Subject: Motorised pan-tilt head for miniature cameras

We run remote cameras at sports grounds and outdoor events, and repair our own equipment. We need a small weatherproof pan-tilt head, about 400 a year.

It carries any camera up to 400 g and 25 to 50 mm wide, on the camera's 1/4-20 tripod thread. The centre of mass lies within 20 mm of that thread fore and aft, and 10 to 25 mm above the camera's base. Our usual camera weighs 136 g. It is 42 mm wide, with its lens axis 23 mm above its base, its lens front 43 mm ahead of the thread, and a straight rear plug ending 84 mm behind it.

Pan should cover at least 310°. Tilt, with that camera, should run from 45° up to straight down. Both should reach 60°/s. The head stands upright or hangs, and must keep its aim when power fails. People grab cameras: turning one by hand, or pushing it with 80 N at lens height, must break nothing.

Without camera and leads, the head should be under 100 mm tall and turn within a 130 mm circle. With our usual camera and the lead plugs, it should weigh under 500 g. It works outdoors at up to 40 °C, to IP65.

Supports have a 1/4-20 stud or M4 screws, and we need M4 points for safety tethers. Supply is 12 to 35 V with RS-485, on our four-pin LEMO 0B leads. The camera takes 12 V, up to 1 A, and data through a seven-pin 0B lead. Normal running should stay within 18 W, camera included.

Our technicians must be able to change motors and electronics with hand tools.

We assume you have the usual instrument-maker's shop: turning, milling, sheet work, printing and assembly, with outside suppliers for castings, mouldings, gears, circuit boards, heat treatment and finishes.

## Design

**What the loads ask**

The tilt axis lies 16 mm above the camera's seat. The worst centre of mass is then 9 mm above the axis and 20 mm in front, so 400 g needs 0.4 × 9.81 × 0.022 = 0.086 N m. Reaching 60°/s in 0.1 s adds about 0.004 N m on tilt and needs about 0.01 N m on pan. I rate both axes at 0.15 N m and let them slip at 0.2 N m, so that a hand can turn the camera.

The 80 N push is the structural case. It acts 77 mm above the support with the camera level, and 105.4 mm above it with the lens 45° up. When the head hangs and looks almost straight down, it acts 113.6 mm from the support.

**Camera beside the pan housing**

| Choice | Taken | Alternative | Why it loses |
|---|---|---|---|
| Carrying the camera | One upright, camera to its side | Yoke over the pan housing | Looking down, the lens reaches 43 mm below the tilt axis. Over a 37.5 mm housing with 2 mm clearance the axis is at 82.5 mm and the upright's top at 105 mm; the limit is 100 |
| Pan drive | Motor standing in the upright, spur pinion | Worm motor lying beside the pan wheel | It ends √(15.5² + 34²) = 37 mm from the axis, so the housing would have to bulge well beyond its 22.5 mm radius |
| Tilt drive | Worm | Spur gears | Only gearbox friction, or a brake, would hold the camera without power |
| Wires across pan | Twisting in a hollow shaft | Slip ring | Less than a full turn is asked, so sliding contacts buy nothing |

The tilt axis is at 70 mm and the upright's top at 92.5 mm. The camera screw normally sits 33 mm from the pan axis. Looking straight down, the camera's nose clears the pan cover by 2.5 mm, and the lens drops beside it. The price is that the lens travels on a circle as the head pans.

**Gears and slipping clutches**

| | Pan | Tilt |
|---|---|---|
| Needed | 0.01 N m, plus seal and lead drag | 0.09 N m, plus seal and lead drag |
| Rated / slip | 0.15 / 0.2 N m | 0.15 / 0.2 N m |
| Reduction | 380 × 48/22 = 829 | 30 × 40 = 1,200 |
| Motor speed at 60°/s | 8,300 rpm | 12,000 rpm |
| Tooth force at slip | 0.2/0.012 = 17 N | 0.2/0.010 = 20 N |

Output power is only 0.15 × 1.05 = 0.16 W per axis, against 1 W motors. That leaves room for the worm's losses.

Each wheel floats between two dry phenolic washers, 16 × 12 mm. Disc springs press with 50 N: 50 × 0.28 × 2 × 7.05 mm = 0.2 N m. The washers lie in recesses of the wheel, whose rims keep tooth grease off them.

The worm's lead angle is 4.1°. It holds if friction exceeds tan 4.1° × cos 20° = 0.067, which greased steel on brass should do. Its thrust goes into its own two ball bearings. The gearbox shaft floats 0.1 mm in a D socket and only turns it.

**Taking the 80 N push**

- **Pan bearings:** two 10 × 19 × 5, with centres 10.5 mm apart. With the lens 45° up, the upper one sees 80 × 94.9/10.5 = 723 N, and hanging, at worst, 80 × 103.1/10.5 = 786 N, against 840 N static. Centres 7.5 mm apart would make the head 3 mm lower, but put 80 × 100.1/7.5 = 1,068 N on that bearing, which can dent it.
- **Tilt bearings:** the worst push is up or down at the outer edge of a 50 mm camera with its screw at the slot's far end. The support bearing then sees 80 × 68/19.2 = 283 N and the inner one 363 N, against 345 and 430 N. A 4 × 9 × 4 support bearing is rated at only 225 N, so it is a 4 × 11 × 4.
- **Tilt shaft:** under the same push, bending at its Ø4 end is 80 × 61.5/6.24 = 788 MPa. Type 420 stainless at 35 HRC yields at 920 MPa; soft 303 would bend. The sum leaves out the sharp step to Ø5, which needs a radius and its peak stress worked out.
- **Camera plate:** 2 mm thick. Across its screw holes it sees 80 × 58.5/15.5 = 302 MPa, against 500 MPa for 7075-T6.

**Keeping water out of two turning joints**

The pan O-ring sits in a cap below the bearings. The base's well has its floor 2.5 mm below that seal and drains through a Ø3 hole. When the head hangs, water leaves by the gap between base and body. The tilt O-ring sits in a gland 1 mm proud of the wall. A foam gasket seals the main cover, with its screws outside the seal. Silicone seals the pan cover, and sealant both sockets.

**Pieces and how they are made**

At 400 a year I machine the housings from solid. Casting tools would serve few parts, and the bearing seats would still need machining.

| Pieces | Material | Process | What it asks of the shape |
|---|---|---|---|
| Base, body, two covers | Aluminium 6061-T6 | Milled, anodised | Rounded pocket corners |
| Clamp, camera plate | Aluminium 7075-T6 | Milled, anodised | Flat profiles |
| Motor mounts, worm carrier | Aluminium 6061-T6 | Milled | Both worm seats reamed in line |
| Seal cap, gland, bearing spacer | Aluminium 6061-T6 | Turned | Steps about one axis |
| Channel lid | Aluminium 6061-T6 | Laser-cut | One thickness |
| Pan shaft, pinion, worm, worm pivot, keyed washers | Stainless 303 | Turned; then milled, hobbed or broached as needed | Keyways open right through |
| Tilt shaft | Stainless 420 | Turned, milled, hardened, ground | Plain journals |
| Wheels, pan nut, worm adjuster | Brass C360 | Turned; wheels hobbed | Teeth open at both faces |
| Friction washers; gasket | Phenolic laminate; EPDM foam | Laser-cut | Flat |
| Control board | FR4, four layers | Etched, reflowed | Two screws |

Motors, gearboxes, encoders, bearings, springs, seals and connectors are bought in standard sizes.

**Wires, heat and the camera lead**

Four 0.8 mm wires run from the input socket through a channel in the base and up a PTFE sleeve of 4.4 mm bore. They twist 175° each way from mid travel. A pin in an arc groove limits pan to 350°. When the motor drives against it, the pin takes 0.2/0.0175 = 11 N.

The board loses about 3 W. Four soft pads lead this into the main cover. The camera lead makes an outside loop of about 300 mm, so that it flexes in wide bends.

**Assembly and repair**

1. Fix the pan shaft in the base. Bond the pan bearings into the body and close them with the seal cap.
2. Lower the body onto the shaft, stack the pan clutch and thread the wires.
3. Fit the pan motor, the tilt motor with its worm unit, then the tilt shaft and its clutch.
4. Fit the board, run in the worm, set both clutches and close the covers.
5. Add clamp, plate and camera.

Three screws open the main cover, and two release the board. The motors lie behind it. For the tilt motor, the clamp and tilt shaft come out too. The pan clutch is under the pan cover, behind one screw and a film of silicone.

**Check against the brief**

| Target | Verdict |
|---|---|
| 400 g, 25 to 50 mm wide | Met: 0.086 of 0.15 N m; the slot suits 20 to 60 mm |
| Pan 310° | Met: 350° |
| Tilt 45° up to 90° down | Met upright with the usual camera, its screw 33 mm from the pan axis: 45° up leaves its plug 17 mm above a flat support, clear of the input plug, and it can look 108° down. Missed hanging: looking straight down, the plug runs 84 − 70 = 14 mm into a flat support. An angled plug must be agreed with the buyer. The bare head turns 360° |
| 60°/s | To be tested, tilt first |
| Holds aim unpowered | To be tested under vibration |
| Turned by hand | Met within the travel: clutches slip at 0.2 N m. To be tested against the pan stop, where 80 N at the lens puts 80 × 54.2/17.5 = 248 N on a Ø2 pin and a 1 mm lug. The lug's strength must be worked out first, and the lug widened if it falls short |
| 80 N push | Not yet shown: hanging, the upper pan bearing sees 786 of its 840 N, and reaches its rating near 86 N of push; a 3 mm longer spacer would bring it to 629 N. The tilt shaft's step is open too. At the outer edge of a 50 mm camera with its screw at the slot's far end, the support bearing sees 283 of its 345 N. Both cases are to be tested |
| Under 100 mm tall | Met: 92.5 mm, or 96 mm with the plate turned to the top |
| 130 mm circle | Met: 116 mm at the worst tilt, at the plate's corners |
| Under 500 g | Rated 460 g with camera and plugs. The pieces add up to about 457 g; to be weighed |
| IP65 | To be tested; mated 0B connectors are rated only IP50, so both need a sealing boot, which isn't in the model yet |
| 40 °C | To be tested; the hottest part is estimated near 90 °C |
| Mounts, tethers, leads | Met: one 1/4-20 and three M4 threads below, two M4 safety bolts, both 0B sockets |
| Supply 12 to 35 V, camera 12 V at 1 A | To be tested |
| 18 W | To be tested; with both drives at their current limits it peaks near 21 W |
| Repair with hand tools | Met for the board. To be tested for the motors, whose mounts must come off over bonded dowels. The bonded pan bearings are not a hand-tool job |

Weak spots still open:

- There is no home switch. The operator sets home, and again after a clutch has slipped.
- Tilt has no hard stop, so its limits must be set for each camera. A hand can still force the camera against the pan cover, so a stop has to be drawn.
- The encoders sit on the motors and cannot see gear play. On pan, the gearbox's play reaches the camera divided by only 2.2. The buyer has yet to say whether this and setting home by hand will do.

design.py (build123d, millimetres) builds the pieces and their assembly, and ends with product, the parts list, where each made piece names the folder of its shop programs. Its other words: bodies: what moves as one, the first standing still; joins: how the copies of a body hold; joints: a tree, each at 0 in the pose drawn; holds_by: the pair that keeps a setting, or hand, or load; flexible: thin and springy; stops: copies that meet at the end of a range; couples: gears, screws, belts and cables; cables: drawn only; order: each copy with the way it comes from, and how far; show: about six seconds of the product at work; stands: false if it is held, hung or bolted down; mounted: what a wall, door or bench holds; carries: the load of its use; yearly: how many are made in a year; spec: the ratings, loads, sizes and flows of such a product; drives: what moves each axis; tools: tool points with their payload; unit: two parts of one bought reducer or screw. Part 1 of 3:

FILE: design.py
"""Miniature weatherproof pan-tilt camera head.

The pan axis is Z. The upright stands toward +X, the lens looks toward -Y and the tail of the base points to +Y.
"""
from math import acos, atan, cos, degrees, pi, radians, sin, sqrt, tan

from build123d import *


# ---------------------------------------------------------------- axes and skin
WIDTH = 45
RADIUS = WIDTH / 2
TAIL = 33
BASE_H = 10.5
LAND_D, LAND_Z = 40, 11.2
BODY_Z, FLOOR_Z, PAN_TOP = 11.5, 14.5, 37.5
TILT_Z = 70
FACE_X, JOINT_X, BACK_X = 3.5, 21, 26
BOSS_D, BOSS_H, BOSS_EDGE = 20, 5, 2
EDGE_R, SEAM_R = 3, 4
TILT_UP = 27
PAN_RANGE, TILT_RANGE = (-85, 265), (-180, 180)
WALL, ROOF = 2, 1.5
LEAD_IN, RELIEF, SLIDE_FIT, BOND_GAP = 0.3, 0.3, 0.01, 0.02

# ---------------------------------------------------------------- threads
UNC_D, UNC_PITCH = 6.35, 1.27  # tripod thread 1/4-20 UNC, ISO 1222
SOCKET_D, SOCKET_PITCH = 9, 0.6  # LEMO 0B fixed socket, M9 x 0.6
PITCH = {1.6: 0.35, 2: 0.4, 2.5: 0.45, 3: 0.5, 4: 0.7, 5: 0.8, 6.5: 0.5, 10: 0.5, UNC_D: UNC_PITCH, SOCKET_D: SOCKET_PITCH}
CLEAR = {1.6: 1.8, 2: 2.3, 2.5: 2.8, 3: 3.4}
SUNK_HEAD = {1.6: 3, 2: 3.8, 2.5: 4.7}  # ISO 7046
SINK = {1.6: 3.6, 2: 4.4, 2.5: 5.5}  # ISO 15065: the countersink in which that head, with its rim, lies flush
SUNK, M2_THREAD = 0.1, 3

# ---------------------------------------------------------------- base
INPUT_Y, INPUT_Z = 26, BASE_H / 2
SIDE_BOLT_Y, SIDE_BOLT_Z = 17, 6.5
TAIL_BOLT_X = 17.5
BOLT_L = 6
TRIPOD_AT = (11.5, 26)
MOUNT_R, MOUNT_START, MOUNT_THREAD = 18.7, 30, 5
WELL_D, WELL_Z = 30.4, 3.6
DRAIN_D, DRAIN_Y, DRAIN_Z = 3, 3, 5.2
FLANGE_D, FLANGE_Z, FLANGE_T, FLANGE_SCREW_R = 22, 3, 2.3, 8.7
FACE_GROOVE_D, FACE_GROOVE_W, FACE_GROOVE_DEPTH = 10, 1.5, 0.8
WIRE_HOLE_D = 6
CHANNEL_W, CHANNEL_Z = 5, 2.2
BAY_X, BAY_Y, BAY_Z, BAY_R = (-7.5, 2.5), (16.5, 29.5), 8, 2.5
LID_T, LID_DEPTH, LID_LEDGE, LID_PLAY = 0.8, 1, 1.5, 0.3
STOP_R, STOP_AT, STOP_W, STOP_Z, STOP_OPEN_D = 17.5, 135, 2.5, 9.2, 33.6
PIN_D, PIN_DRILL, PIN_HOLE, PIN_L = 2, 1.9, 2.02, 6

# ---------------------------------------------------------------- pan joint
PAN_BEARING = (10, 19, 5)  # 6800
PAN_D, PAN_BORE, PAN_FLATS, PAN_SHAFT_TOP = 10, 5, 8, 31.8
SEAL_D, CORD, SEAL_GROOVE_W, SEAL_GROOVE_DEPTH, SEAL_GROOVE_Z = 12, 1, 1.3, 0.85, 0.4
CAP_D, CAP_Z, CAP_T, CAP_PILOT_H, CAP_SCREW_R, CAP_THREAD = 28.8, 5.7, 1.7, 1.1, 12.3, 2.5
CAP_PILOT_D = PAN_BEARING[1] + 2 * SEAL_GROOVE_W
LOWER_Z, SPACER_H, SPACER_D = 8, 5.5, 18.9
UPPER_Z = LOWER_Z + PAN_BEARING[2] + SPACER_H
LIP_Z = UPPER_Z + PAN_BEARING[2]
HUB_W, HUB_Z, HUB_BORE = 21.6, 24.3, 17
HUB_BACK_X, HUB_STEPS = 8.2, [(9.6, 13.2), (10.6, 8)]  # x and width of the steps that wall the bore inside the upright
RIB_W, RIB_Z, RIB_X = 7, 21, -19.2
NUT_D, NUT_FLATS, NUT_H, NUT_RIM = 15, 13, 4.2, 2
LINER_D, LINER_BORE = 5.08, 4.4

# ---------------------------------------------------------------- clutches and gears
LINING_D, LINING_BORE, LINING_T, RECESS_D = 16, 12, 0.5, 16.4
PAN_KEYED_T, KEYED_BOSS_D, KEYED_BOSS_H, TILT_KEYED_T = 1.1, 12.4, 0.2, 1.2
KEY_PLAY, BORE_PLAY = 0.02, 0.05  # a keyed washer turns 0.4 degrees on its flats
PAN_SPRING, PAN_DISCS = (18.8, 10.2, 0.35, 0.7, 0.44), 2  # outside, bore, thickness, free and fitted height
TILT_SPRING, TILT_DISCS = (10, 5.2, 0.25, 0.55, 0.39), 5  # DIN 2093 C10
# Each stack, in series, presses with 50 N; two dry linings of friction 0.28 at radius 7.05 then slip at 0.2 N m.
# The stacks are pressed by 0.5 (pan) and 0.8 (tilt): after 0.1 of wear both still hold 0.18 N m.
MODULE, PRESSURE_ANGLE, BACKLASH = 0.5, 20, 0.03
PAN_TEETH, PINION_TEETH, TILT_TEETH = 48, 22, 40
PAN_FACE, PAN_WEB, TILT_FACE, TILT_WEB = 2.6, (0.5, 1.7), 3, (0.75, 2.25)  # the rims keep the teeth's grease off the linings
PINION_FACE, PINION_L, PINION_HUB_D, GEAR_SCREW_Z = 2.9, 6.2, 8, 1.8
WORM_PITCH_D, WORM_L, WORM_HUB_D, WORM_HUB_L = 7, 8.5, 5.7, 3.5
WORM_LEAD = pi * MODULE
LEAD_ANGLE = degrees(atan(MODULE / WORM_PITCH_D))
PAN_GEARBOX, TILT_GEARBOX = 380, 30
FLATS_Z = LIP_Z - RELIEF
PAN_WHEEL_Z = LIP_Z + PAN_KEYED_T + LINING_T - PAN_WEB[0]
PAN_SPRING_Z = PAN_WHEEL_Z + PAN_WEB[1] + LINING_T + PAN_KEYED_T
NUT_Z = PAN_SPRING_Z + PAN_DISCS * PAN_SPRING[4]

# ---------------------------------------------------------------- tilt joint
TILT_BEARING, SUPPORT_BEARING = (5, 13, 4), (4, 11, 4)  # 695 and 694
TILT_D, TIP_D, TIP_X = 5, 4, -5
JOURNAL_D, END_D = TILT_D - SLIDE_FIT, TIP_D - SLIDE_FIT
GLAND_D, GLAND_X, GLAND_T = 11, 2.5, 2.2
SHAFT_HOLE_D, RELIEF_D, SUPPORT_RELIEF_D = 5.3, 10.6, 8.8
INNER_X, SUPPORT_X, TILT_SEAT_D, END_FLOAT, SEAT_BOSS_D = 6, 25.2, 12.99, 0.15, 16
SEAT_X = INNER_X + TILT_BEARING[2]
TILT_SHOULDER_D, COLLAR_X, TILT_KEY_D, TILT_FLATS = 6.6, 11, 8, 6
DRIVE_X = 13.5
TILT_WHEEL_X = DRIVE_X - TILT_FACE / 2
COLLAR_FACE, FLATS_X = TILT_WHEEL_X + TILT_WEB[0] - LINING_T, TILT_WHEEL_X + TILT_WEB[1] + 0.1
TILT_SPRING_X = TILT_WHEEL_X + TILT_WEB[1] + LINING_T + TILT_KEYED_T
KEY_END, LOCKNUT_X = TILT_SPRING_X - 0.15, TILT_SPRING_X + TILT_DISCS * TILT_SPRING[4]

# ---------------------------------------------------------------- motors and mounts
MOTOR_W, MOTOR_T, GEARBOX_L, MOTOR_L = 12, 10, 9, 15  # N20 gear motor
OUTPUT_D, OUTPUT_FLAT, OUTPUT_L, BUSH_D, MOTOR_SCREW_Y = 3, 1, 10, 4, 4.5
ENCODER_Z, ENCODER_T = -GEARBOX_L - MOTOR_L - 0.8, 0.8
MOUNT_T, MOUNT_SCREWS, MOUNT_DOWELS = 2, [(-9, -5.5), (-9, -13.5)], [(-11, -8), (-8.3, -17.6)]
MOUNT_RIB_Y, MOUNT_RIB_Z, DOWEL_DEPTH = (-8, -6.2), -2.5, 3.8
TILT_MOTOR_Y, TILT_MOTOR_Z = (TILT_TEETH * MODULE + WORM_PITCH_D) / 2, 58.5
PAN_CENTRES = (PAN_TEETH + PINION_TEETH) * MODULE / 2
PAN_MOTOR_Y, PAN_MOTOR_Z = -sqrt(PAN_CENTRES**2 - DRIVE_X**2), 33.5
FACE_PLATE_T, FACE_PLATE_END, MOTOR_THREAD = 2.4, 6.8, 2.2
GEAR_SEAT = FACE_PLATE_T + RELIEF

# ---------------------------------------------------------------- worm carrier
# The worm's 20 N of thrust and 7 N across go into its own two bearings (static ratings 90 and 74 N).
# The gearbox only turns it: its flatted shaft floats by 0.1 each way in the worm's D socket.
LOWER_WORM_BEARING, WORM_FLANGE, UPPER_WORM_BEARING = (5, 8, 2.5), (9.2, 0.6), (3, 6, 2.5)  # MF85 with its flange, and MR63
WORM_Z, WORM_SPAN, TILT_OUTPUT_L = 64, 10.5, 8
DRIVE_FLOAT, DRIVE_MOUTH_D = 0.1, 3.6
DRIVE_PILOT_D = 2 * (OUTPUT_FLAT + DRIVE_FLOAT)
PIVOT_D, PIVOT_SHANK_L, PIVOT_HOLE_L, PIVOT_COLLAR_D, PIVOT_LAND_D = 3.5, 5.5, 6.3, 5, 4.2
LUG_W, LUG_TAPER, LOWER_LUG, UPPER_LUG = 9.8, 0.6, (TILT_MOTOR_Z + GEAR_SEAT, WORM_Z - WORM_FLANGE[1]), (74.6, 79)
CARRIER_RING_D, CARRIER_EAR_D, CARRIER_FIT, WHEEL_ROOM_D, CARRIER_R = 20.8, 6, 0.03, 21.6, 1.6
SPINE_X, SPINE_Y, WORM_ROOM_Y = (6, 8.3), 9.2, 10
CARRIER_SCREW_R, CARRIER_SCREW_ANGLES = 11, (100, 270)
ADJUSTER_D, ADJUSTER_L, ADJUSTER_KEY, ADJUSTER_RELIEF_D = 6.5, 2, 3, 5
ADJUSTER_Z = WORM_Z + WORM_SPAN + UPPER_WORM_BEARING[2]
ADJUSTER_TAPPED = ADJUSTER_L + 1.6 * PITCH[ADJUSTER_D]

# ---------------------------------------------------------------- body and covers
CAVITY_X, PAD_X = FACE_X + WALL, DRIVE_X - MOTOR_T / 2
CORNER_R, PAD_CORNER_R, PAD_Y, PAD_HEAD_W, PAD_HEAD_Z = 3, 2.2, (-4.8, 7.5), 17, 63
PAD_TAPPED, PAD_DRILLED = M2_THREAD + 1.5 * PITCH[2], M2_THREAD + 3 * PITCH[2]  # flat-bottomed holes in the sealed wall
WINDOW_W, WINDOW_TOP, WINDOW_R = 30, 36.2, 3.2
SOCKET_X, SOCKET_Z = 13, 22.5
SOCKET_BOSS_TOP = 31
CORNER_SCREW_Y, CORNER_SCREW_Z = 18.5, 18.2
TOP_SCREW_R, TOP_SCREW_LEAN = 16, 16
TOP_SCREW = (TOP_SCREW_R * sin(radians(TOP_SCREW_LEAN)), TILT_Z + TOP_SCREW_R * cos(radians(TOP_SCREW_LEAN)))
COVER_SCREWS = [TOP_SCREW, (-CORNER_SCREW_Y, CORNER_SCREW_Z), (CORNER_SCREW_Y, CORNER_SCREW_Z)]
COVER_SCREW_L, SCREW_BOSS_R = 8, 3.5
TOP_DOWEL_R, CORNER_DOWEL = 20, (-20.5, 20.9)  # these set the support bearing in line with the tilt bearing
COVER_DOWELS = [(TOP_DOWEL_R * sin(radians(TOP_SCREW_LEAN)), TILT_Z + TOP_DOWEL_R * cos(radians(TOP_SCREW_LEAN))), CORNER_DOWEL]
COVER_DOWEL_PROUD, DOWEL_ROOM = 2, 0.8
COVER_THREAD = COVER_SCREW_L + SUNK - (BACK_X - JOINT_X)
GASKET_T, GASKET_W, GASKET_DEPTH = 1, 1.5, 0.68  # closed-cell foam, squeezed 32% when the cover seats on metal
LIP_H, LIP_W, LIP_PLAY = 1.2, 1.1, 0.08
LED_AT, LED_D = (-16, 60), 3
PAN_SCREW_X, PAN_SCREW_BORE, PAN_SCREW_Z = -16.5, 6, 31.5
POST_D, POST_HEAD_D, POST_HEAD_Z = 7, 8.4, 29.5
POST_SEAL_D, POST_RECESS_D = 3.5, 5.6
CLIP_X, CLIP_ZS, CLIP_PAD, CLIP_THREAD = -1, (22.5, 28.5), (-4, 15.2), 3.8

# ---------------------------------------------------------------- clamp and plate
CLAMP_X, CLAMP_T, CLAMP_FOOT, CLAMP_TOP, CLAMP_R = 1.5, 6, 25, 9.5, 7
DROP = 16
SLIT_W, SLIT_DEPTH = 1.8, 12
PINCH_Z, PINCH_SEAT, PINCH_STEP = 5.5, 4.7, 2.5
PLATE_L, PLATE_W, PLATE_T, PLATE_R, PLATE_SCREW_Y = 55, 30, 2, 3, 6.2
PLATE_THREAD = 6
SLOT_W, SLOT_X = 6.6, (-35, -15)  # for a 1/4-20 UNC screw under cameras 20 to 60 wide
CLAMP_MID = CLAMP_X - CLAMP_T / 2
CAMERA_X, WASHER_D, WASHER_T = -33, 19, 0.8
CAMERA_SCREW_L = 7.9  # 5/16 inch: it stands 4.3 above the plate, for an ISO 1222 socket

# ---------------------------------------------------------------- electrics
STANDOFF_L = 9
BOARD_X, BOARD_T = PAD_X + MOUNT_T + STANDOFF_L, 1
BOARD_W, BOARD_ZS, BOARD_CORNER = 36, (29, 63), 1.5
BOARD_SCREWS = [(TILT_MOTOR_Y + MOUNT_SCREWS[0][0], TILT_MOTOR_Z + MOUNT_SCREWS[0][1]), (PAN_MOTOR_Y - MOUNT_SCREWS[0][0], PAN_MOTOR_Z - MOUNT_SCREWS[0][1])]
# Soft pads lie on the diodes, the converter and both bridges, and lead the board's 3 W into the main cover.
THERMAL_PAD, THERMAL_PADS = (10, 7, 3), [(-13.5, 36.5, 90), (-8.6, 47.5, 90), (12, 41, 0), (1.5, 59, 0)]  # size; y, z and turn
HEADER_Y = {"input": -5.5, "camera": 3, "tilt": 12, "pan": -8}
HEADER_L, HEADER_H, HEADER_MOUTH, PLUG_PROUD = 5.3, 3.2, 3.5, 1.5  # Molex Pico-Clasp, pitch 1.0
SOCKET_FLANGE, SOCKET_SHELL, SOCKET_L = 1.2, 12.5, 18
SOCKET_TAPPED, SOCKET_WAY = 10, 6
PLUG_L, BOOT_L, LEAD_D = 25, 24.5, 4.3  # the plugs' collets grip 4.2 to 5.2
WIRE_D, MOTOR_WIRE_D = 0.8, 0.6  # PTFE, AWG 28 and 30
MOTOR_LOOP, LOOP_LEAN = 4, 1  # slack in which a motor's plug leaves its header; it leans away from the cover's lip and the tilt nut

# ---------------------------------------------------------------- camera
CAMERA_W, CAMERA_H, CAMERA_AXIS, CAMERA_BEVEL = 42, 37, 23, 5
CAMERA_FRONT, CAMERA_NOSE, CAMERA_REAR = -24, -30, 27
CAMERA_SEAM_Y, CAMERA_SCREW_Y = -18.5, -13.5
LENS_Y, LENS_L, LENS_D = -34.5, 7, 16
CAMERA_PLUG_AT, CAMERA_PLUG_L = (-11, 6), 57

LOW = (Align.CENTER, Align.CENTER, Align.MIN)
HIGH = (Align.CENTER, Align.CENTER, Align.MAX)


# ================================================================ sketches and standard features
def at_x(x):
    return Plane.YZ.offset(x)


def at_z(z):
    return Plane.XY.offset(z)


def polar(r, angle):
    return r * cos(radians(angle)), r * sin(radians(angle))


def three_at(r, start):
    return [polar(r, start + 120 * k) for k in range(3)]


def cap_screws():
    return [polar(CAP_SCREW_R, 45 + 90 * k) for k in range(4)]


def carrier_screws():
    return [(y, TILT_Z + z) for y, z in (polar(CARRIER_SCREW_R, angle) for angle in CARRIER_SCREW_ANGLES)]


def facing(point, outward):
    """A place whose Z points out of the face at that point."""
    return Location(Plane(origin=point, z_dir=outward))


def half_section(*points):
    """A turned profile from (diameter, z) corners."""
    with BuildSketch(Plane.XZ) as section:
        with BuildLine():
            Polyline(*[(d / 2, z) for d, z in points], close=True)
        make_face()
    return section.sketch


def drill_depth(size, thread):
    """Full-diameter depth of the hole for so much usable thread."""
    return thread + 3.2 * PITCH[size]


def blind_thread(size, thread):
    """A blind tapped hole down from z = 0, with its tap drill and point."""
    core, tapped, depth = size - PITCH[size], thread + 1.6 * PITCH[size], drill_depth(size, thread)
    with BuildPart() as hole:
        revolve(half_section((0, 0), (size, 0), (size, -tapped), (core, -tapped), (core, -depth), (0, -depth - core / 2 / tan(radians(70)))), Axis.Z)
    return hole.part


def seat(d, depth):
    """A bore down from z = 0 with its lead-in."""
    with BuildPart() as bore:
        revolve(half_section((0, 0), (d + 2 * LEAD_IN, 0), (d, -LEAD_IN), (d, -depth), (0, -depth)), Axis.Z)
    return bore.part


def dowel_hole(depth):
    """A blind reamed hole down from z = 0, with its lead-in and the drill's point."""
    with BuildPart() as hole:
        add(seat(PIN_HOLE, depth))
        revolve(half_section((0, -depth), (PIN_DRILL, -depth), (0, -depth - PIN_DRILL / 2 / tan(radians(70)))), Axis.Z)
    return hole.part


def countersunk(size, depth):
    """The hole for an ISO 7046 screw."""
    mouth = SINK[size] + 2 * SUNK
    with BuildPart() as hole:
        revolve(half_section((0, 0), (mouth, 0), (CLEAR[size], (CLEAR[size] - mouth) / 2), (CLEAR[size], -depth), (0, -depth)), Axis.Z)
    return hole.part


def gear_outline(teeth):
    """Involute teeth, the first on +X."""
    pitch_r = MODULE * teeth / 2
    base_r, root_r, tip_r = pitch_r * cos(radians(PRESSURE_ANGLE)), pitch_r - 1.25 * MODULE, pitch_r + MODULE
    involute = lambda r: tan(acos(base_r / r)) - acos(base_r / r)
    half = lambda r: degrees((pi * MODULE / 2 - BACKLASH) / (2 * pitch_r) + involute(pitch_r) - involute(max(r, base_r)))
    start_r, step = max(base_r, root_r), 360 / teeth
    with BuildSketch() as outline:
        with BuildLine():
            for angle in (k * step for k in range(teeth)):
                for side in (-1, 1):
                    ThreePointArc(*[polar(r, angle + side * half(r)) for r in (start_r, pitch_r, tip_r)])
                    if start_r > root_r:
                        Line(polar(root_r, angle + side * half(root_r)), polar(start_r, angle + side * half(root_r)))
                ThreePointArc(*[polar(tip_r, angle + side * half(tip_r)) for side in (-1, 0, 1)])
                ThreePointArc(*[polar(root_r, angle + a) for a in (half(root_r), step / 2, step - half(root_r))])
        make_face()
    return outline.sketch


def base_outline():
    with BuildSketch() as outline:
        Circle(RADIUS)
        Rectangle(WIDTH, TAIL, align=(Align.CENTER, Align.MIN))
    return outline.sketch


def bay_outline():
    with BuildSketch() as outline:
        with Locations((sum(BAY_X) / 2, sum(BAY_Y) / 2)):
            RectangleRounded(BAY_X[1] - BAY_X[0], BAY_Y[1] - BAY_Y[0], BAY_R)
    return outline.sketch


def lid_outline(play=0.0):
    left, right, back = BAY_X[0] - LID_LEDGE + play, BAY_X[1] + LID_LEDGE - play, BAY_Y[1] + LID_LEDGE - play
    step = BAY_Y[0] - LID_LEDGE + play
    with BuildSketch() as outline:
        Polygon((-right, -right), (right, -right), (right, back), (left, back), (left, step), (-right, step), align=None)
        fillet(outline.vertices(), 2.1)
    return outline.sketch


def stop_arc():
    """Start and sweep of the groove in which the stop pin has exactly the pan range."""
    spare = degrees((STOP_W - PIN_D) / 2 / STOP_R)
    return STOP_AT + PAN_RANGE[0] + spare, PAN_RANGE[1] - PAN_RANGE[0] - 2 * spare


def stop_outline():
    """The pin's groove, open toward the well so that it drains; the lug between its ends is the stop."""
    with BuildSketch() as outline:
        with BuildLine(mode=Mode.PRIVATE):
            path = CenterArc((0, 0), STOP_R, *stop_arc())
        SlotArc(path, STOP_W)
        Circle(STOP_OPEN_D / 2)
    return outline.sketch


def floor_outline(inset=0.0, to=FACE_X):
    r = RADIUS - inset
    with BuildSketch() as outline:
        with BuildLine():
            ThreePointArc((0, r), (-r, 0), (0, -r))
            Polyline((0, -r), (to, -r), (to, r), (0, r))
        make_face()
    return outline.sketch


def upright_outline(inset=0.0):
    with BuildSketch() as outline:
        with Locations((0, TILT_Z)):
            Circle(RADIUS - inset)
            Rectangle(WIDTH - 2 * inset, TILT_Z - BODY_Z - inset, align=(Align.CENTER, Align.MAX))
    return outline.sketch


def cavity_outline(inset=0.0):
    """The upright's pocket, round its three screw bosses and the socket's boss."""
    side, bottom = RADIUS - WALL, BODY_Z + WALL
    boss_y, boss_z = CORNER_SCREW_Y - SCREW_BOSS_R, CORNER_SCREW_Z + SCREW_BOSS_R
    with BuildSketch() as outline:
        with BuildLine():
            ThreePointArc((side, TILT_Z), (0, TILT_Z + side), (-side, TILT_Z))
            FilletPolyline((-side, TILT_Z), (-side, boss_z + CORNER_R), (-boss_y, boss_z + 0.3), (-boss_y, bottom), (boss_y, bottom),
                           (boss_y, boss_z), (side, SOCKET_BOSS_TOP), (side, TILT_Z), radius=CORNER_R)
        make_face()
        with Locations(Pos(*TOP_SCREW) * Rot(0, 0, -TOP_SCREW_LEAN)):
            Circle(SCREW_BOSS_R, mode=Mode.SUBTRACT)
            Rectangle(2 * SCREW_BOSS_R, RADIUS, align=(Align.CENTER, Align.MIN), mode=Mode.SUBTRACT)
        fillet(outline.vertices().sort_by(Axis.Y)[-2:], CORNER_R)
        if inset:
            offset(amount=-inset)
    return outline.sketch


def deep_outline():
    """The deepest level of the pocket: above the pan hub, and each side of the pad that takes the motor mounts and the worm carrier."""
    with BuildSketch() as outline:
        add(cavity_outline())
        with Locations((0, HUB_Z)):
            Rectangle(WIDTH, HUB_Z, align=(Align.CENTER, Align.MAX), mode=Mode.SUBTRACT)
        with Locations((PAD_Y[0], WINDOW_TOP)):
            Rectangle(PAD_Y[1] - PAD_Y[0], TILT_Z, align=Align.MIN, mode=Mode.SUBTRACT)
        with Locations((0, PAD_HEAD_Z)):
            Rectangle(PAD_HEAD_W, WIDTH, align=(Align.CENTER, Align.MIN), mode=Mode.SUBTRACT)
        # Corners for the cutter
        offset(amount=-PAD_CORNER_R)
        offset(amount=PAD_CORNER_R)
    return outline.sketch


def block_outline(width, foot, top, blend):
    """A block that stands on a floor at height foot and blends into it."""
    with BuildSketch() as outline:
        with BuildLine():
            for s in (-1, 1):
                Polyline((0, top), (s * width / 2, top), (s * width / 2, foot + blend))
                TangentArc((s * width / 2, foot + blend), (s * (width / 2 + blend), foot), tangent=(0, -1))
                Line((s * (width / 2 + blend), foot), (0, foot))
        make_face()
    return outline.sketch


def window_outline():
    """The opening over the pan hub, through which the pan wheel reaches into the upright."""
    with BuildSketch() as outline:
        with Locations((0, HUB_Z)):
            RectangleRounded(WINDOW_W, WINDOW_TOP - HUB_Z, WINDOW_R, align=(Align.CENTER, Align.MIN))
    return outline.sketch


def seam_gap_outline():
    """Where the fillet of the seam stops for the pan hub."""
    with BuildSketch() as outline:
        with Locations((0, FLOOR_Z)):
            RectangleRounded(HUB_W + 4 * WINDOW_R, PAN_TOP - FLOOR_Z, WINDOW_R, align=(Align.CENTER, Align.MIN))
    return outline.sketch


def seam_corner():
    """The fillet between the body's floor and its upright."""
    with BuildSketch(Plane.XZ) as corner:
        with Locations((FACE_X - SEAM_R, FLOOR_Z + SEAM_R)):
            Rectangle(SEAM_R, SEAM_R, align=(Align.MIN, Align.MAX))
            Circle(SEAM_R, mode=Mode.SUBTRACT)
    return corner.sketch


def pan_room_outline(post_d=0.0):
    """The room under the pan cover, open toward the upright, round the clip pad and the screw post."""
    with BuildSketch() as outline:
        add(floor_outline(WALL, RADIUS))
        with Locations(CLIP_PAD):
            Rectangle(WIDTH, WIDTH, align=Align.MIN, mode=Mode.SUBTRACT)
        fillet(outline.vertices().sort_by(Axis.Y)[-1], WINDOW_R)
        if post_d:
            with Locations((PAN_SCREW_X - RADIUS / 2, 0)):
                SlotCenterToCenter(RADIUS, post_d, mode=Mode.SUBTRACT)
            reach, centres = RADIUS - WALL - WINDOW_R, post_d / 2 + WINDOW_R
            angle = degrees(acos((reach**2 + PAN_SCREW_X**2 - centres**2) / (2 * reach * -PAN_SCREW_X)))
            blends = [polar(reach, 180 + s * angle) for s in (-1, 1)]
            Polygon((PAN_SCREW_X, 0), blends[0], polar(WIDTH, 180 - angle), polar(WIDTH, 180 + angle), blends[1], align=None, mode=Mode.SUBTRACT)
            with Locations(*blends):
                Circle(WINDOW_R)
    return outline.sketch


def clamp_outline():
    centre = CLAMP_TOP - CLAMP_R
    reach = sqrt((CLAMP_FOOT / 2) ** 2 + (centre + DROP) ** 2)
    y, z = polar(CLAMP_R, degrees(acos(CLAMP_R / reach) - atan((centre + DROP) / (CLAMP_FOOT / 2))))
    with BuildSketch() as outline:
        with BuildLine():
            Polyline((-y, centre + z), (-CLAMP_FOOT / 2, -DROP), (CLAMP_FOOT / 2, -DROP), (y, centre + z))
            ThreePointArc((y, centre + z), (0, CLAMP_TOP), (-y, centre + z))
        make_face()
    return outline.sketch


def plate_outline():
    with BuildSketch() as outline:
        with Locations((CLAMP_X - PLATE_L / 2, 0)):
            RectangleRounded(PLATE_L, PLATE_W, PLATE_R)
    return outline.sketch


def slot_outline():
    with BuildSketch() as outline:
        with Locations((sum(SLOT_X) / 2, 0)):
            SlotCenterToCenter(SLOT_X[1] - SLOT_X[0], SLOT_W)
    return outline.sketch


def mount_outline(foot):
    """The motor mount seen from the cover: face plate and rib, with or without the low foot."""
    outer, inner = MOUNT_RIB_Y
    (near_y, near_z), (far_y, far_z) = MOUNT_DOWELS
    corners = [(outer, 0), (near_y - 2, near_z + 2), (near_y - 2, near_z - 1), (far_y - 1.6, far_z - 2), (inner, far_z - 2)] if foot else [(outer, MOUNT_RIB_Z), (inner, MOUNT_RIB_Z)]
    with BuildSketch() as outline:
        Polygon((inner, 0), (FACE_PLATE_END, 0), (FACE_PLATE_END, FACE_PLATE_T), (outer + 1, FACE_PLATE_T), (outer, FACE_PLATE_T - 1), *corners, align=None)
        # Relief for the gearbox's square corner
        with Locations((inner + 0.9, -0.9)):
            Circle(1.35, mode=Mode.SUBTRACT)
    return outline.sketch


def gasket_outline():
    with BuildSketch() as outline:
        add(cavity_outline(-GASKET_W))
        add(cavity_outline(), mode=Mode.SUBTRACT)
    return outline.sketch


def key_outline(shaft, flats):
    """The broached hole of a keyed washer."""
    with BuildSketch() as outline:
        Circle((shaft + BORE_PLAY) / 2)
        Rectangle(LINING_D, flats + KEY_PLAY, mode=Mode.INTERSECT)
    return outline.sketch


def lining_outline():
    with BuildSketch() as outline:
        Circle(LINING_D / 2)
        Circle(LINING_BORE / 2, mode=Mode.SUBTRACT)
    return outline.sketch


def on_both_mounts(y, z):
    """Where a point of the motor mount lies on the inner wall: tilt drive, then pan drive."""
    return [(TILT_MOTOR_Y + y, TILT_MOTOR_Z + z), (PAN_MOTOR_Y - y, PAN_MOTOR_Z - z)]


def pad_screws():
    return [*[p for screw in MOUNT_SCREWS for p in on_both_mounts(*screw)], *carrier_screws()]


def body_dowels():
    """Two dowels for each motor mount: the one that goes through the wall, then the blind ones."""
    through, *blind = [p for dowel in MOUNT_DOWELS for p in on_both_mounts(*dowel)]
    return through, blind


def lug_band(bottom, top, inner=TILT_MOTOR_Y - LUG_W / 2):
    with BuildSketch() as outline:
        add(carrier_outline())
        with Locations((inner, bottom)):
            Rectangle(WIDTH, top - bottom, align=Align.MIN, mode=Mode.INTERSECT)
    return outline.sketch


def spine_outline():
    return lug_band(LOWER_LUG[0], UPPER_LUG[1], SPINE_Y)


def lugs_outline():
    with BuildSketch() as outline:
        add(lug_band(*LOWER_LUG))
        add(lug_band(*UPPER_LUG))
        with Locations((0, TILT_Z)):
            Circle(WHEEL_ROOM_D / 2, mode=Mode.SUBTRACT)
    return outline.sketch


def carrier_outline():
    """A ring round the tilt bearing's boss, with two ears and a web out to the worm, which tapers under the upright's arch."""
    outer = TILT_MOTOR_Y + LUG_W / 2
    with BuildSketch() as outline:
        with Locations((0, TILT_Z)):
            Circle(CARRIER_RING_D / 2)
        with Locations(*carrier_screws()):
            Circle(CARRIER_EAR_D / 2)
        Polygon((0, LOWER_LUG[0]), (outer, LOWER_LUG[0]), (outer, UPPER_LUG[0]), (outer - LUG_TAPER, UPPER_LUG[1]), (0, UPPER_LUG[1]), align=None)
        fillet(outline.vertices().filter_by(lambda v: v.X < LUG_W), CARRIER_R)
    return outline.sketch


def worm_room_outline():
    with BuildSketch() as outline:
        with Locations((WORM_ROOM_Y, LOWER_LUG[1])):
            RectangleRounded(2 * LUG_W, UPPER_LUG[0] - LOWER_LUG[1], CARRIER_R, align=Align.MIN)
        # Relief for the lower bearing's flange
        with Locations((WORM_ROOM_Y - CARRIER_R, LOWER_LUG[1])):
            SlotOverall(LUG_W, 2 * CARRIER_R, align=Align.MIN)
    return outline.sketch


def drive_socket_outline():
    """The broached D in the worm."""
    with BuildSketch() as outline:
        Circle(OUTPUT_D / 2 + DRIVE_FLOAT)
        with Locations((OUTPUT_FLAT + DRIVE_FLOAT, 0)):
            Rectangle(OUTPUT_D, OUTPUT_D, align=(Align.MIN, Align.CENTER), mode=Mode.SUBTRACT)
    return outline.sketch


# ================================================================ housings
def make_base():
    with BuildPart() as base:
        extrude(base_outline(), BASE_H)
        Cylinder(LAND_D / 2, LAND_Z, align=LOW)
        # Well for the body's hub, whose floor and drain lie below the pan seal, and seat of the pan shaft
        with Locations((0, 0, WELL_Z)):
            Cylinder(WELL_D / 2, LAND_Z, align=LOW, mode=Mode.SUBTRACT)
            add(seat(FLANGE_D, WELL_Z - FLANGE_Z), mode=Mode.SUBTRACT)
        with Locations(facing((RADIUS, DRAIN_Y, DRAIN_Z), (1, 0, 0))):
            Cylinder(DRAIN_D / 2, RADIUS, align=HIGH, mode=Mode.SUBTRACT)
        with Locations(*[facing((x, y, 0), (0, 0, -1)) for x, y in three_at(FLANGE_SCREW_R, MOUNT_START)]):
            add(countersunk(2.5, FLANGE_Z), mode=Mode.SUBTRACT)
        # Groove for the pan stop pin
        extrude(at_z(STOP_Z) * stop_outline(), LAND_Z, mode=Mode.SUBTRACT)
        with Locations((0, 0, STOP_Z)):
            add(seat(WELL_D, 1), mode=Mode.SUBTRACT)
        # Wire way from the input socket to the shaft, and the rebate for its lid
        Hole(WIRE_HOLE_D / 2)
        extrude(lid_outline(), LID_DEPTH, mode=Mode.SUBTRACT)
        extrude(bay_outline(), BAY_Z, mode=Mode.SUBTRACT)
        Box(CHANNEL_W, INPUT_Y, CHANNEL_Z, align=(Align.CENTER, Align.MIN, Align.MIN), mode=Mode.SUBTRACT)
        # LEMO 0B input socket
        with Locations(facing((-RADIUS, INPUT_Y, INPUT_Z), (-1, 0, 0))):
            Cylinder(SOCKET_D / 2, SOCKET_TAPPED, align=HIGH, mode=Mode.SUBTRACT)
            Cylinder((SOCKET_D - SOCKET_PITCH) / 2, SOCKET_SHELL + 0.3, align=HIGH, mode=Mode.SUBTRACT)
            Cylinder(SOCKET_WAY / 2, SOCKET_L, align=HIGH, mode=Mode.SUBTRACT)
        # Safety bolts
        with Locations(facing((-RADIUS, SIDE_BOLT_Y, SIDE_BOLT_Z), (-1, 0, 0)), facing((TAIL_BOLT_X, TAIL, INPUT_Z), (0, 1, 0))):
            add(blind_thread(4, BOLT_L), mode=Mode.SUBTRACT)
        # Mounting threads: one 1/4-20 UNC and three M4
        with Locations(TRIPOD_AT):
            Hole(UNC_D / 2)
        with Locations(*[facing((x, y, 0), (0, 0, -1)) for x, y in three_at(MOUNT_R, MOUNT_START)]):
            add(blind_thread(4, MOUNT_THREAD), mode=Mode.SUBTRACT)
    return base.part


def make_channel_lid():
    with BuildPart() as lid:
        extrude(lid_outline(LID_PLAY), LID_T)
    return lid.part


def make_body():
    with BuildPart() as body:
        extrude(at_z(BODY_Z) * floor_outline(), FLOOR_Z - BODY_Z)
        extrude(at_x(FACE_X) * upright_outline(), JOINT_X - FACE_X)
        extrude(seam_corner(), RADIUS, both=True)
        extrude(at_x(FACE_X - SEAM_R) * seam_gap_outline(), SEAM_R, mode=Mode.SUBTRACT)
        # Pocket with its motor pad, and the bearing boss that centres the worm carrier
        extrude(at_x(PAD_X) * cavity_outline(), JOINT_X, mode=Mode.SUBTRACT)
        with BuildSketch(at_x(HUB_BACK_X)):
            add(cavity_outline())
            Rectangle(WIDTH, 2 * WINDOW_TOP, mode=Mode.INTERSECT)
        extrude(amount=PAD_X - HUB_BACK_X, mode=Mode.SUBTRACT)
        extrude(at_x(CAVITY_X) * deep_outline(), PAD_X - CAVITY_X, mode=Mode.SUBTRACT)
        with Locations(facing((PAD_X, 0, TILT_Z), (1, 0, 0))):
            Cylinder(SEAT_BOSS_D / 2, SEAT_X - PAD_X, align=LOW)
        # Pan hub, rib for the pan cover's screw, and window
        for x, width in HUB_STEPS:
            extrude(at_x(HUB_BACK_X) * block_outline(width, BODY_Z + WALL, HUB_Z, CORNER_R), x - HUB_BACK_X)
        extrude(at_x(-HUB_W / 2) * block_outline(HUB_W, FLOOR_Z, HUB_Z, WINDOW_R), HUB_W / 2 + FACE_X)
        extrude(at_x(RIB_X) * block_outline(RIB_W, FLOOR_Z, RIB_Z, WINDOW_R), -HUB_W / 2 - RIB_X)
        extrude(at_x(FACE_X) * window_outline(), WALL, mode=Mode.SUBTRACT)
        hub_z = CAP_Z + CAP_T
        with Locations((0, 0, hub_z)):
            Cylinder(CAP_D / 2, BODY_Z - hub_z, align=LOW)
        # Recess for the cap's pilot and O-ring, pan bearing bore, seal cap screws, stop pin and pan cover screw
        recess_z = hub_z + CAP_PILOT_H + FACE_GROOVE_DEPTH
        with Locations(facing((0, 0, hub_z), (0, 0, -1))):
            add(seat(CAP_PILOT_D, recess_z - hub_z), mode=Mode.SUBTRACT)
        with Locations(facing((0, 0, recess_z), (0, 0, -1))):
            add(seat(PAN_BEARING[1] + BOND_GAP, LIP_Z - recess_z), mode=Mode.SUBTRACT)
        Cylinder(HUB_BORE / 2, HUB_Z, align=LOW, mode=Mode.SUBTRACT)
        with Locations(*[facing((x, y, hub_z), (0, 0, -1)) for x, y in cap_screws()]):
            add(blind_thread(1.6, CAP_THREAD), mode=Mode.SUBTRACT)
        with Locations(polar(STOP_R, STOP_AT)):
            Hole(PIN_HOLE / 2)
        with Locations((PAN_SCREW_X, 0)):
            Hole(3 / 2)
        # Tilt bearing seat and gland recess
        with Locations(facing((SEAT_X, 0, TILT_Z), (1, 0, 0))):
            add(seat(TILT_SEAT_D, TILT_BEARING[2]), mode=Mode.SUBTRACT)
            Cylinder(RELIEF_D / 2, TILT_BEARING[2] + RELIEF, align=HIGH, mode=Mode.SUBTRACT)
            Hole(SHAFT_HOLE_D / 2)
        with Locations(facing((FACE_X, 0, TILT_Z), (-1, 0, 0))):
            add(seat(GLAND_D, GLAND_X + GLAND_T - FACE_X), mode=Mode.SUBTRACT)
        # Screws and dowels of the motor mounts and the worm carrier
        with Locations(*[facing((PAD_X, *p), (1, 0, 0)) for p in pad_screws()]):
            Cylinder(2 / 2, PAD_TAPPED, align=HIGH, mode=Mode.SUBTRACT)
            Cylinder((2 - PITCH[2]) / 2, PAD_DRILLED, align=HIGH, mode=Mode.SUBTRACT)
        through_dowel, blind_dowels = body_dowels()
        with Locations(facing((PAD_X, *through_dowel), (1, 0, 0))):
            Hole(PIN_HOLE / 2)
        with Locations(*[facing((PAD_X, *p), (1, 0, 0)) for p in blind_dowels]):
            Cylinder(PIN_HOLE / 2, DOWEL_DEPTH, align=HIGH, mode=Mode.SUBTRACT)
        # Main cover dowels
        with Locations(*[facing((JOINT_X, *p), (1, 0, 0)) for p in COVER_DOWELS]):
            add(dowel_hole(PIN_L - COVER_DOWEL_PROUD + DOWEL_ROOM), mode=Mode.SUBTRACT)
        # Main cover screws and LEMO 0B camera socket
        with Locations(*[facing((JOINT_X, *p), (1, 0, 0)) for p in COVER_SCREWS]):
            add(blind_thread(2.5, COVER_THREAD), mode=Mode.SUBTRACT)
        with Locations(facing((SOCKET_X, RADIUS, SOCKET_Z), (0, 1, 0))):
            Cylinder(SOCKET_D / 2, SOCKET_SHELL, align=HIGH, mode=Mode.SUBTRACT)
    return body.part


def make_pan_cover():
    with BuildPart() as cover:
        extrude(at_z(FLOOR_Z) * floor_outline(), PAN_TOP - FLOOR_Z)
        fillet(cover.edges().group_by(Axis.Z)[-1].sort_by(Axis.X)[:-1], EDGE_R)
        extrude(seam_corner(), RADIUS, both=True, mode=Mode.SUBTRACT)
        # Hollow in three steps round the screw post
        for post_d, top in ((0, RIB_Z), (POST_D, POST_HEAD_Z), (POST_HEAD_D, PAN_TOP - ROOF)):
            extrude(at_z(FLOOR_Z) * pan_room_outline(post_d), top - FLOOR_Z, mode=Mode.SUBTRACT)
        with Locations((PAN_SCREW_X, 0, PAN_TOP)):
            CounterBoreHole(CLEAR[3] / 2, PAN_SCREW_BORE / 2, PAN_TOP - PAN_SCREW_Z)
        # Recess for the O-ring that shuts the screw's hole off from the inside
        with Locations((PAN_SCREW_X, 0, RIB_Z)):
            Cylinder(POST_RECESS_D / 2, FACE_GROOVE_DEPTH, align=LOW, mode=Mode.SUBTRACT)
        # Two M2.5 holes for cable clips
        with Locations(*[facing((CLIP_X, RADIUS, z), (0, 1, 0)) for z in CLIP_ZS]):
            add(blind_thread(2.5, CLIP_THREAD), mode=Mode.SUBTRACT)
    return cover.part


def make_main_cover():
    with BuildPart() as cover:
        extrude(at_x(JOINT_X) * upright_outline(), BACK_X - JOINT_X)
        fillet(cover.edges().group_by(Axis.X)[-1], EDGE_R)
        with Locations(facing((BACK_X, 0, TILT_Z), (1, 0, 0))):
            Cylinder(BOSS_D / 2, BOSS_H, align=LOW)
        fillet(cover.edges().group_by(Axis.X)[-1], BOSS_EDGE)
        # Gasket groove, lip, hollow, support bearing seat and dowel holes
        lip_x, floor_x = JOINT_X - LIP_H, BACK_X - ROOF
        extrude(at_x(JOINT_X) * cavity_outline(-GASKET_W), GASKET_DEPTH, mode=Mode.SUBTRACT)
        extrude(at_x(lip_x) * cavity_outline(LIP_PLAY), LIP_H + GASKET_DEPTH)
        chamfer(cover.edges().group_by(Axis.X)[0], LEAD_IN)
        extrude(at_x(lip_x) * cavity_outline(LIP_PLAY + LIP_W), floor_x - lip_x, mode=Mode.SUBTRACT)
        depth = SUPPORT_X + SUPPORT_BEARING[2] + END_FLOAT - floor_x
        with Locations(facing((floor_x, 0, TILT_Z), (-1, 0, 0))):
            add(seat(SUPPORT_BEARING[1], depth), mode=Mode.SUBTRACT)
            Cylinder(SUPPORT_RELIEF_D / 2, depth + 2 * RELIEF, align=HIGH, mode=Mode.SUBTRACT)
        with Locations(*[facing((JOINT_X, *p), (-1, 0, 0)) for p in COVER_DOWELS]):
            add(dowel_hole(COVER_DOWEL_PROUD + DOWEL_ROOM), mode=Mode.SUBTRACT)
        with Locations(*[facing((BACK_X, *p), (1, 0, 0)) for p in COVER_SCREWS]):
            add(countersunk(2.5, BACK_X - lip_x), mode=Mode.SUBTRACT)
        with Locations(facing((BACK_X, *LED_AT), (1, 0, 0))):
            Hole(LED_D / 2)
    return cover.part


def make_gasket():
    with BuildPart() as gasket:
        extrude(gasket_outline(), GASKET_T)
    return gasket.part


def make_tilt_clamp():
    with BuildPart() as clamp:
        extrude(at_x(CLAMP_X - CLAMP_T) * clamp_outline(), CLAMP_T)
        with Locations(facing((CLAMP_X, 0, 0), (1, 0, 0))):
            add(seat(TIP_D, CLAMP_T), mode=Mode.SUBTRACT)
        with BuildSketch(at_x(CLAMP_X)):
            SlotOverall(2 * SLIT_DEPTH, SLIT_W, rotation=90)
        extrude(amount=-CLAMP_T, mode=Mode.SUBTRACT)
        # Pinch screw: seat and clearance in the rear jaw, M3 in the front one
        with Locations((CLAMP_MID, PINCH_SEAT, PINCH_STEP)):
            Box(CLAMP_T, CLAMP_R, CLAMP_TOP, align=(Align.CENTER, Align.MIN, Align.MIN), mode=Mode.SUBTRACT)
        with Locations(facing((CLAMP_MID, 0, PINCH_Z), (0, 1, 0))):
            Cylinder(CLEAR[3] / 2, CLAMP_R, align=LOW, mode=Mode.SUBTRACT)
            Cylinder(3 / 2, CLAMP_R, align=HIGH, mode=Mode.SUBTRACT)
        with Locations(*[facing((CLAMP_MID, s * PLATE_SCREW_Y, -DROP), (0, 0, -1)) for s in (-1, 1)]):
            add(blind_thread(3, PLATE_THREAD), mode=Mode.SUBTRACT)
    return clamp.part


def make_camera_plate():
    with BuildPart() as plate:
        extrude(plate_outline(), PLATE_T)
        extrude(slot_outline(), PLATE_T, mode=Mode.SUBTRACT)
        with Locations((CLAMP_MID, -PLATE_SCREW_Y), (CLAMP_MID, PLATE_SCREW_Y)):
            Hole(CLEAR[3] / 2)
    return plate.part


def make_motor_mount():
    """Origin: the middle of the gearbox's face, with the output along +Z."""
    with BuildPart() as mount:
        extrude(at_x(-MOTOR_T / 2) * mount_outline(foot=True), MOUNT_T)
        extrude(at_x(-MOTOR_T / 2) * mount_outline(foot=False), MOTOR_T)
        with Locations(Rot(180, 0, 0)):
            add(seat(BUSH_D, FACE_PLATE_T), mode=Mode.SUBTRACT)
        with Locations((0, -MOTOR_SCREW_Y, FACE_PLATE_T), (0, MOTOR_SCREW_Y, FACE_PLATE_T)):
            add(countersunk(1.6, FACE_PLATE_T), mode=Mode.SUBTRACT)
        with Locations(*[facing((0, *p), (1, 0, 0)) for p in MOUNT_SCREWS]):
            Hole(CLEAR[2] / 2)
        with Locations(*[facing((0, *p), (1, 0, 0)) for p in MOUNT_DOWELS]):
            Hole(PIN_HOLE / 2)
    return mount.part

def make_worm_carrier():
    """Its bore sits on the tilt bearing's boss, and so sets the centre distance of worm and wheel."""
    foot_x = PAD_X + MOUNT_T
    with BuildPart() as carrier:
        extrude(at_x(PAD_X) * carrier_outline(), MOUNT_T)
        extrude(at_x(PAD_X) * spine_outline(), SPINE_X[0] - PAD_X)
        extrude(at_x(foot_x) * lugs_outline(), DRIVE_X + LUG_W / 2 - foot_x)
        extrude(at_x(SPINE_X[1]) * worm_room_outline(), foot_x - SPINE_X[1], mode=Mode.SUBTRACT)
        with Locations(facing((PAD_X, 0, TILT_Z), (-1, 0, 0))):
            add(seat(SEAT_BOSS_D + CARRIER_FIT, MOUNT_T), mode=Mode.SUBTRACT)
        # These heads lie flush, not sunk, so that the tips stay in the pad's full thread
        with Locations(*[facing((foot_x + SUNK, *p), (1, 0, 0)) for p in carrier_screws()]):
            add(countersunk(2, MOUNT_T + SUNK), mode=Mode.SUBTRACT)
        # Both bearing seats in line, and the adjuster's thread
        with Locations((DRIVE_X, TILT_MOTOR_Y, UPPER_LUG[1])):
            Hole(UPPER_WORM_BEARING[1] / 2)
            Cylinder(ADJUSTER_D / 2, ADJUSTER_TAPPED, align=HIGH, mode=Mode.SUBTRACT)
        with Locations((DRIVE_X, TILT_MOTOR_Y, LOWER_LUG[0])):
            Cylinder(LOWER_WORM_BEARING[1] / 2, LOWER_LUG[1] - LOWER_LUG[0], align=LOW, mode=Mode.SUBTRACT)
    return carrier.part


def make_worm_adjuster():
    """M6.5 x 0.5; it bears on the upper bearing's outer ring and takes up the worm's end float."""
    with BuildPart() as adjuster:
        Cylinder(ADJUSTER_D / 2, ADJUSTER_L, align=LOW)
        chamfer(adjuster.edges().group_by(Axis.Z)[0], LEAD_IN)
        Cylinder(ADJUSTER_RELIEF_D / 2, RELIEF, align=LOW, mode=Mode.SUBTRACT)
        with BuildSketch():
            RegularPolygon(ADJUSTER_KEY / 2, 6, major_radius=False)
        extrude(amount=ADJUSTER_L, mode=Mode.SUBTRACT)
    return adjuster.part


# ================================================================ shafts, seals and clutches
def pan_shaft_profile():
    """The outside from the top down, as (diameter, z)."""
    journal_d, flange_d, flange_top = PAN_D - SLIDE_FIT, FLANGE_D - 0.04, FLANGE_Z + FLANGE_T
    return [(PAN_D - 0.8, PAN_SHAFT_TOP), (journal_d, PAN_SHAFT_TOP - 0.4), (journal_d, LOWER_Z), (SEAL_D - 0.3, LOWER_Z), (SEAL_D, LOWER_Z - 0.4),
            (SEAL_D, flange_top), (flange_d, flange_top), (flange_d, FLANGE_Z)]


def make_pan_shaft():
    with BuildPart() as shaft:
        revolve(half_section(*pan_shaft_profile(), (PAN_BORE + 1, FLANGE_Z), (PAN_BORE, FLANGE_Z + 0.5),
                             (PAN_BORE, PAN_SHAFT_TOP - 0.5), (PAN_BORE + 1, PAN_SHAFT_TOP)), Axis.Z)
        # The flats begin inside the upper bearing, so that the clutch's springs preload both bearings
        with Locations(*[(0, s * (PAN_FLATS / 2 + 1), FLATS_Z) for s in (-1, 1)]):
            Box(PAN_D, 2, PAN_SHAFT_TOP, align=LOW, mode=Mode.SUBTRACT)
        with BuildSketch(at_z(FLANGE_Z)):
            Circle((FACE_GROOVE_D + FACE_GROOVE_W) / 2)
            Circle((FACE_GROOVE_D - FACE_GROOVE_W) / 2, mode=Mode.SUBTRACT)
        extrude(amount=FACE_GROOVE_DEPTH, mode=Mode.SUBTRACT)
        with Locations(*three_at(FLANGE_SCREW_R, MOUNT_START)):
            Hole(2.5 / 2)
    return shaft.part


def tilt_shaft_profile():
    """The clamp's end and the clutch's end, each from its tip to the collar, as (diameter, z)."""
    end = SUPPORT_X + SUPPORT_BEARING[2]
    clamp_end = [(TIP_D - 0.6, TIP_X), (END_D, TIP_X + LEAD_IN), (END_D, CLAMP_X), (TILT_D - 0.2, CLAMP_X), (JOURNAL_D, CLAMP_X + LEAD_IN),
                 (JOURNAL_D, SEAT_X), (TILT_SHOULDER_D, SEAT_X), (TILT_SHOULDER_D, COLLAR_X), (LINING_D, COLLAR_X)]
    clutch_end = [(TIP_D - 0.6, end), (END_D, end - LEAD_IN), (END_D, SUPPORT_X), (TILT_D - 0.4, SUPPORT_X), (TILT_D, SUPPORT_X - LEAD_IN),
                  (TILT_D, KEY_END), (TILT_KEY_D - 0.3, KEY_END), (TILT_KEY_D, KEY_END - 0.15), (TILT_KEY_D, COLLAR_FACE), (LINING_D, COLLAR_FACE)]
    return clamp_end, clutch_end


def make_tilt_shaft():
    clamp_end, clutch_end = tilt_shaft_profile()
    with BuildPart() as shaft:
        revolve(half_section((0, TIP_X), *clamp_end, *clutch_end[::-1], (0, clutch_end[0][1])), Axis.Z)
        with Locations(*[(0, s * (TILT_FLATS / 2 + 1), FLATS_X) for s in (-1, 1)]):
            Box(TILT_KEY_D, 2, KEY_END, align=LOW, mode=Mode.SUBTRACT)
    return shaft.part


def seal_cap_profile():
    """Outside and bore, each from the pilot down, as (diameter, z)."""
    top, floor, pilot, ring_d, bore = CAP_T + CAP_PILOT_H, LOWER_Z - CAP_Z, CAP_PILOT_D - 0.03, PAN_BEARING[1] + 0.2, SEAL_D + 0.3
    return ([(pilot - 0.2, top), (pilot, top - 0.1), (pilot, CAP_T), (CAP_D, CAP_T), (CAP_D, 0)],
            [(ring_d, top), (ring_d, floor), (HUB_BORE, floor), (HUB_BORE, floor - 0.2), (bore, floor - 0.2), (bore, 0)])


def make_seal_cap():
    """Holds the pan O-ring and shuts the bearings in; its pilot centres it in the body."""
    outside, inside = seal_cap_profile()
    with BuildPart() as cap:
        revolve(half_section(*outside, *inside[::-1]), Axis.Z)
        with Locations((0, 0, SEAL_GROOVE_Z)):
            Cylinder(SEAL_D / 2 + SEAL_GROOVE_DEPTH, SEAL_GROOVE_W, align=LOW, mode=Mode.SUBTRACT)
        with Locations(*[facing((x, y, 0), (0, 0, -1)) for x, y in cap_screws()]):
            add(countersunk(1.6, CAP_T), mode=Mode.SUBTRACT)
    return cap.part


def make_bearing_spacer():
    with BuildPart() as spacer:
        Cylinder(SPACER_D / 2, SPACER_H, align=LOW)
        Hole(HUB_BORE / 2)
    return spacer.part


def gland_profile():
    """Outside and bore, each from the O-ring's side, as (diameter, z)."""
    groove_d, d, floor = TILT_D + 2 * SEAL_GROOVE_DEPTH, GLAND_D - 0.04, GLAND_T - SEAL_GROOVE_W
    return [(d - 0.2, GLAND_T), (d, GLAND_T - 0.2), (d, 0)], [(groove_d, GLAND_T), (groove_d, floor), (SHAFT_HOLE_D, floor), (SHAFT_HOLE_D, 0)]


def make_tilt_gland():
    outside, inside = gland_profile()
    with BuildPart() as gland:
        revolve(half_section(*outside, *inside[::-1]), Axis.Z)
    return gland.part


def make_pan_nut():
    """M10 x 0.5, with spanner flats and an M3 grub screw."""
    with BuildPart() as nut:
        Cylinder(NUT_D / 2, NUT_H, align=LOW)
        Hole(PAN_D / 2)
        chamfer(nut.edges().filter_by(GeomType.CIRCLE), LEAD_IN)
        with Locations(*[(s * (NUT_FLATS / 2 + 1), 0, NUT_RIM) for s in (-1, 1)]):
            Box(2, NUT_D, NUT_H, align=LOW, mode=Mode.SUBTRACT)
        with Locations(facing((0, 0, NUT_H / 2), (0, -1, 0))):
            Cylinder(3 / 2, NUT_D, align=LOW, mode=Mode.SUBTRACT)
    return nut.part


def make_pan_keyed_washer():
    """Its boss bears on the bearing's inner ring, or takes the springs."""
    with BuildPart() as washer:
        Cylinder(LINING_D / 2, PAN_KEYED_T - KEYED_BOSS_H, align=LOW)
        Cylinder(KEYED_BOSS_D / 2, PAN_KEYED_T, align=LOW)
        extrude(key_outline(PAN_D, PAN_FLATS), PAN_KEYED_T, mode=Mode.SUBTRACT)
    return washer.part


def make_tilt_keyed_washer():
    with BuildPart() as washer:
        Cylinder(LINING_D / 2, TILT_KEYED_T, align=LOW)
        extrude(key_outline(TILT_KEY_D, TILT_FLATS), TILT_KEYED_T, mode=Mode.SUBTRACT)
    return washer.part


def make_friction_washer():
    with BuildPart() as washer:
        extrude(lining_outline(), LINING_T)
    return washer.part


# ================================================================ gears
def wheel_hollow(face, web, shaft):
    """A wheel's bore and the recess for each lining."""
    with BuildPart() as hollow:
        Cylinder((shaft + BORE_PLAY) / 2, face, align=LOW)
        with Locations((0, 0, face)):
            add(seat(RECESS_D, face - web[1]))
        with Locations(Rot(180, 0, 0)):
            add(seat(RECESS_D, web[0]))
    return hollow.part


def make_pan_wheel():
    with BuildPart() as wheel:
        extrude(gear_outline(PAN_TEETH), PAN_FACE)
        add(wheel_hollow(PAN_FACE, PAN_WEB, PAN_D), mode=Mode.SUBTRACT)
    return wheel.part


def make_tilt_wheel():
    """Its teeth lean by the worm's lead angle, right-handed."""
    twist = degrees(TILT_FACE * tan(radians(LEAD_ANGLE)) / (MODULE * TILT_TEETH / 2))
    teeth = gear_outline(TILT_TEETH)
    with BuildPart() as wheel:
        loft([Rot(0, 0, -twist / 2) * teeth, Pos(0, 0, TILT_FACE) * Rot(0, 0, twist / 2) * teeth], ruled=True)
        add(wheel_hollow(TILT_FACE, TILT_WEB, TILT_KEY_D), mode=Mode.SUBTRACT)
    return wheel.part


def make_pinion():
    hub_l = PINION_L - PINION_FACE
    with BuildPart() as pinion:
        Cylinder(PINION_HUB_D / 2, hub_l, align=LOW)
        extrude(at_z(hub_l) * gear_outline(PINION_TEETH), PINION_FACE)
        with Locations(Rot(180, 0, 0)):
            add(seat(OUTPUT_D, PINION_L), mode=Mode.SUBTRACT)
        with Locations(facing((0, 0, GEAR_SCREW_Z), (1, 0, 0))):
            Cylinder(2 / 2, PINION_HUB_D, align=LOW, mode=Mode.SUBTRACT)
    return pinion.part


def worm_gap(d):
    """Width of the worm's groove at that diameter."""
    return WORM_LEAD / 2 + BACKLASH + (d - WORM_PITCH_D) * tan(radians(PRESSURE_ANGLE))


def make_worm():
    """One right-handed start. Its journal runs in the lower bearing, and z = 0 bears on that inner ring."""
    tip_d, root_d = WORM_PITCH_D + 2 * MODULE, WORM_PITCH_D - 2.5 * MODULE
    over_d, journal_d, foot = tip_d + 0.2, LOWER_WORM_BEARING[0] - SLIDE_FIT, -LOWER_WORM_BEARING[2]
    with BuildPart() as groove:
        with BuildLine():
            Helix(WORM_LEAD, WORM_LEAD, WORM_PITCH_D / 2)
        sweep(half_section((root_d, -worm_gap(root_d) / 2), (over_d, -worm_gap(over_d) / 2), (over_d, worm_gap(over_d) / 2), (root_d, worm_gap(root_d) / 2)), is_frenet=True)
    with BuildPart() as worm:
        revolve(half_section((0, foot), (journal_d - 0.4, foot), (journal_d, foot + 0.2), (journal_d, 0), (WORM_HUB_D, 0), (WORM_HUB_D, WORM_HUB_L),
                             (tip_d, WORM_HUB_L), (tip_d, WORM_L - 0.5), (tip_d - 1, WORM_L), (0, WORM_L)), Axis.Z)
        for turn in range(int(WORM_HUB_L / WORM_LEAD) - 1, int(WORM_L / WORM_LEAD) + 1):
            with Locations((0, 0, turn * WORM_LEAD)):
                add(groove.part, mode=Mode.SUBTRACT)
        # D socket for the gearbox's shaft, with its lead-in, and the seat of the pivot
        extrude(at_z(foot) * drive_socket_outline(), WORM_L - foot, mode=Mode.SUBTRACT)
        revolve(half_section((0, foot), (DRIVE_MOUTH_D, foot), (0, foot + DRIVE_MOUTH_D / 2)), Axis.Z, mode=Mode.SUBTRACT)
        with Locations((0, 0, WORM_L)):
            add(seat(PIVOT_D, PIVOT_HOLE_L), mode=Mode.SUBTRACT)
    return worm.part
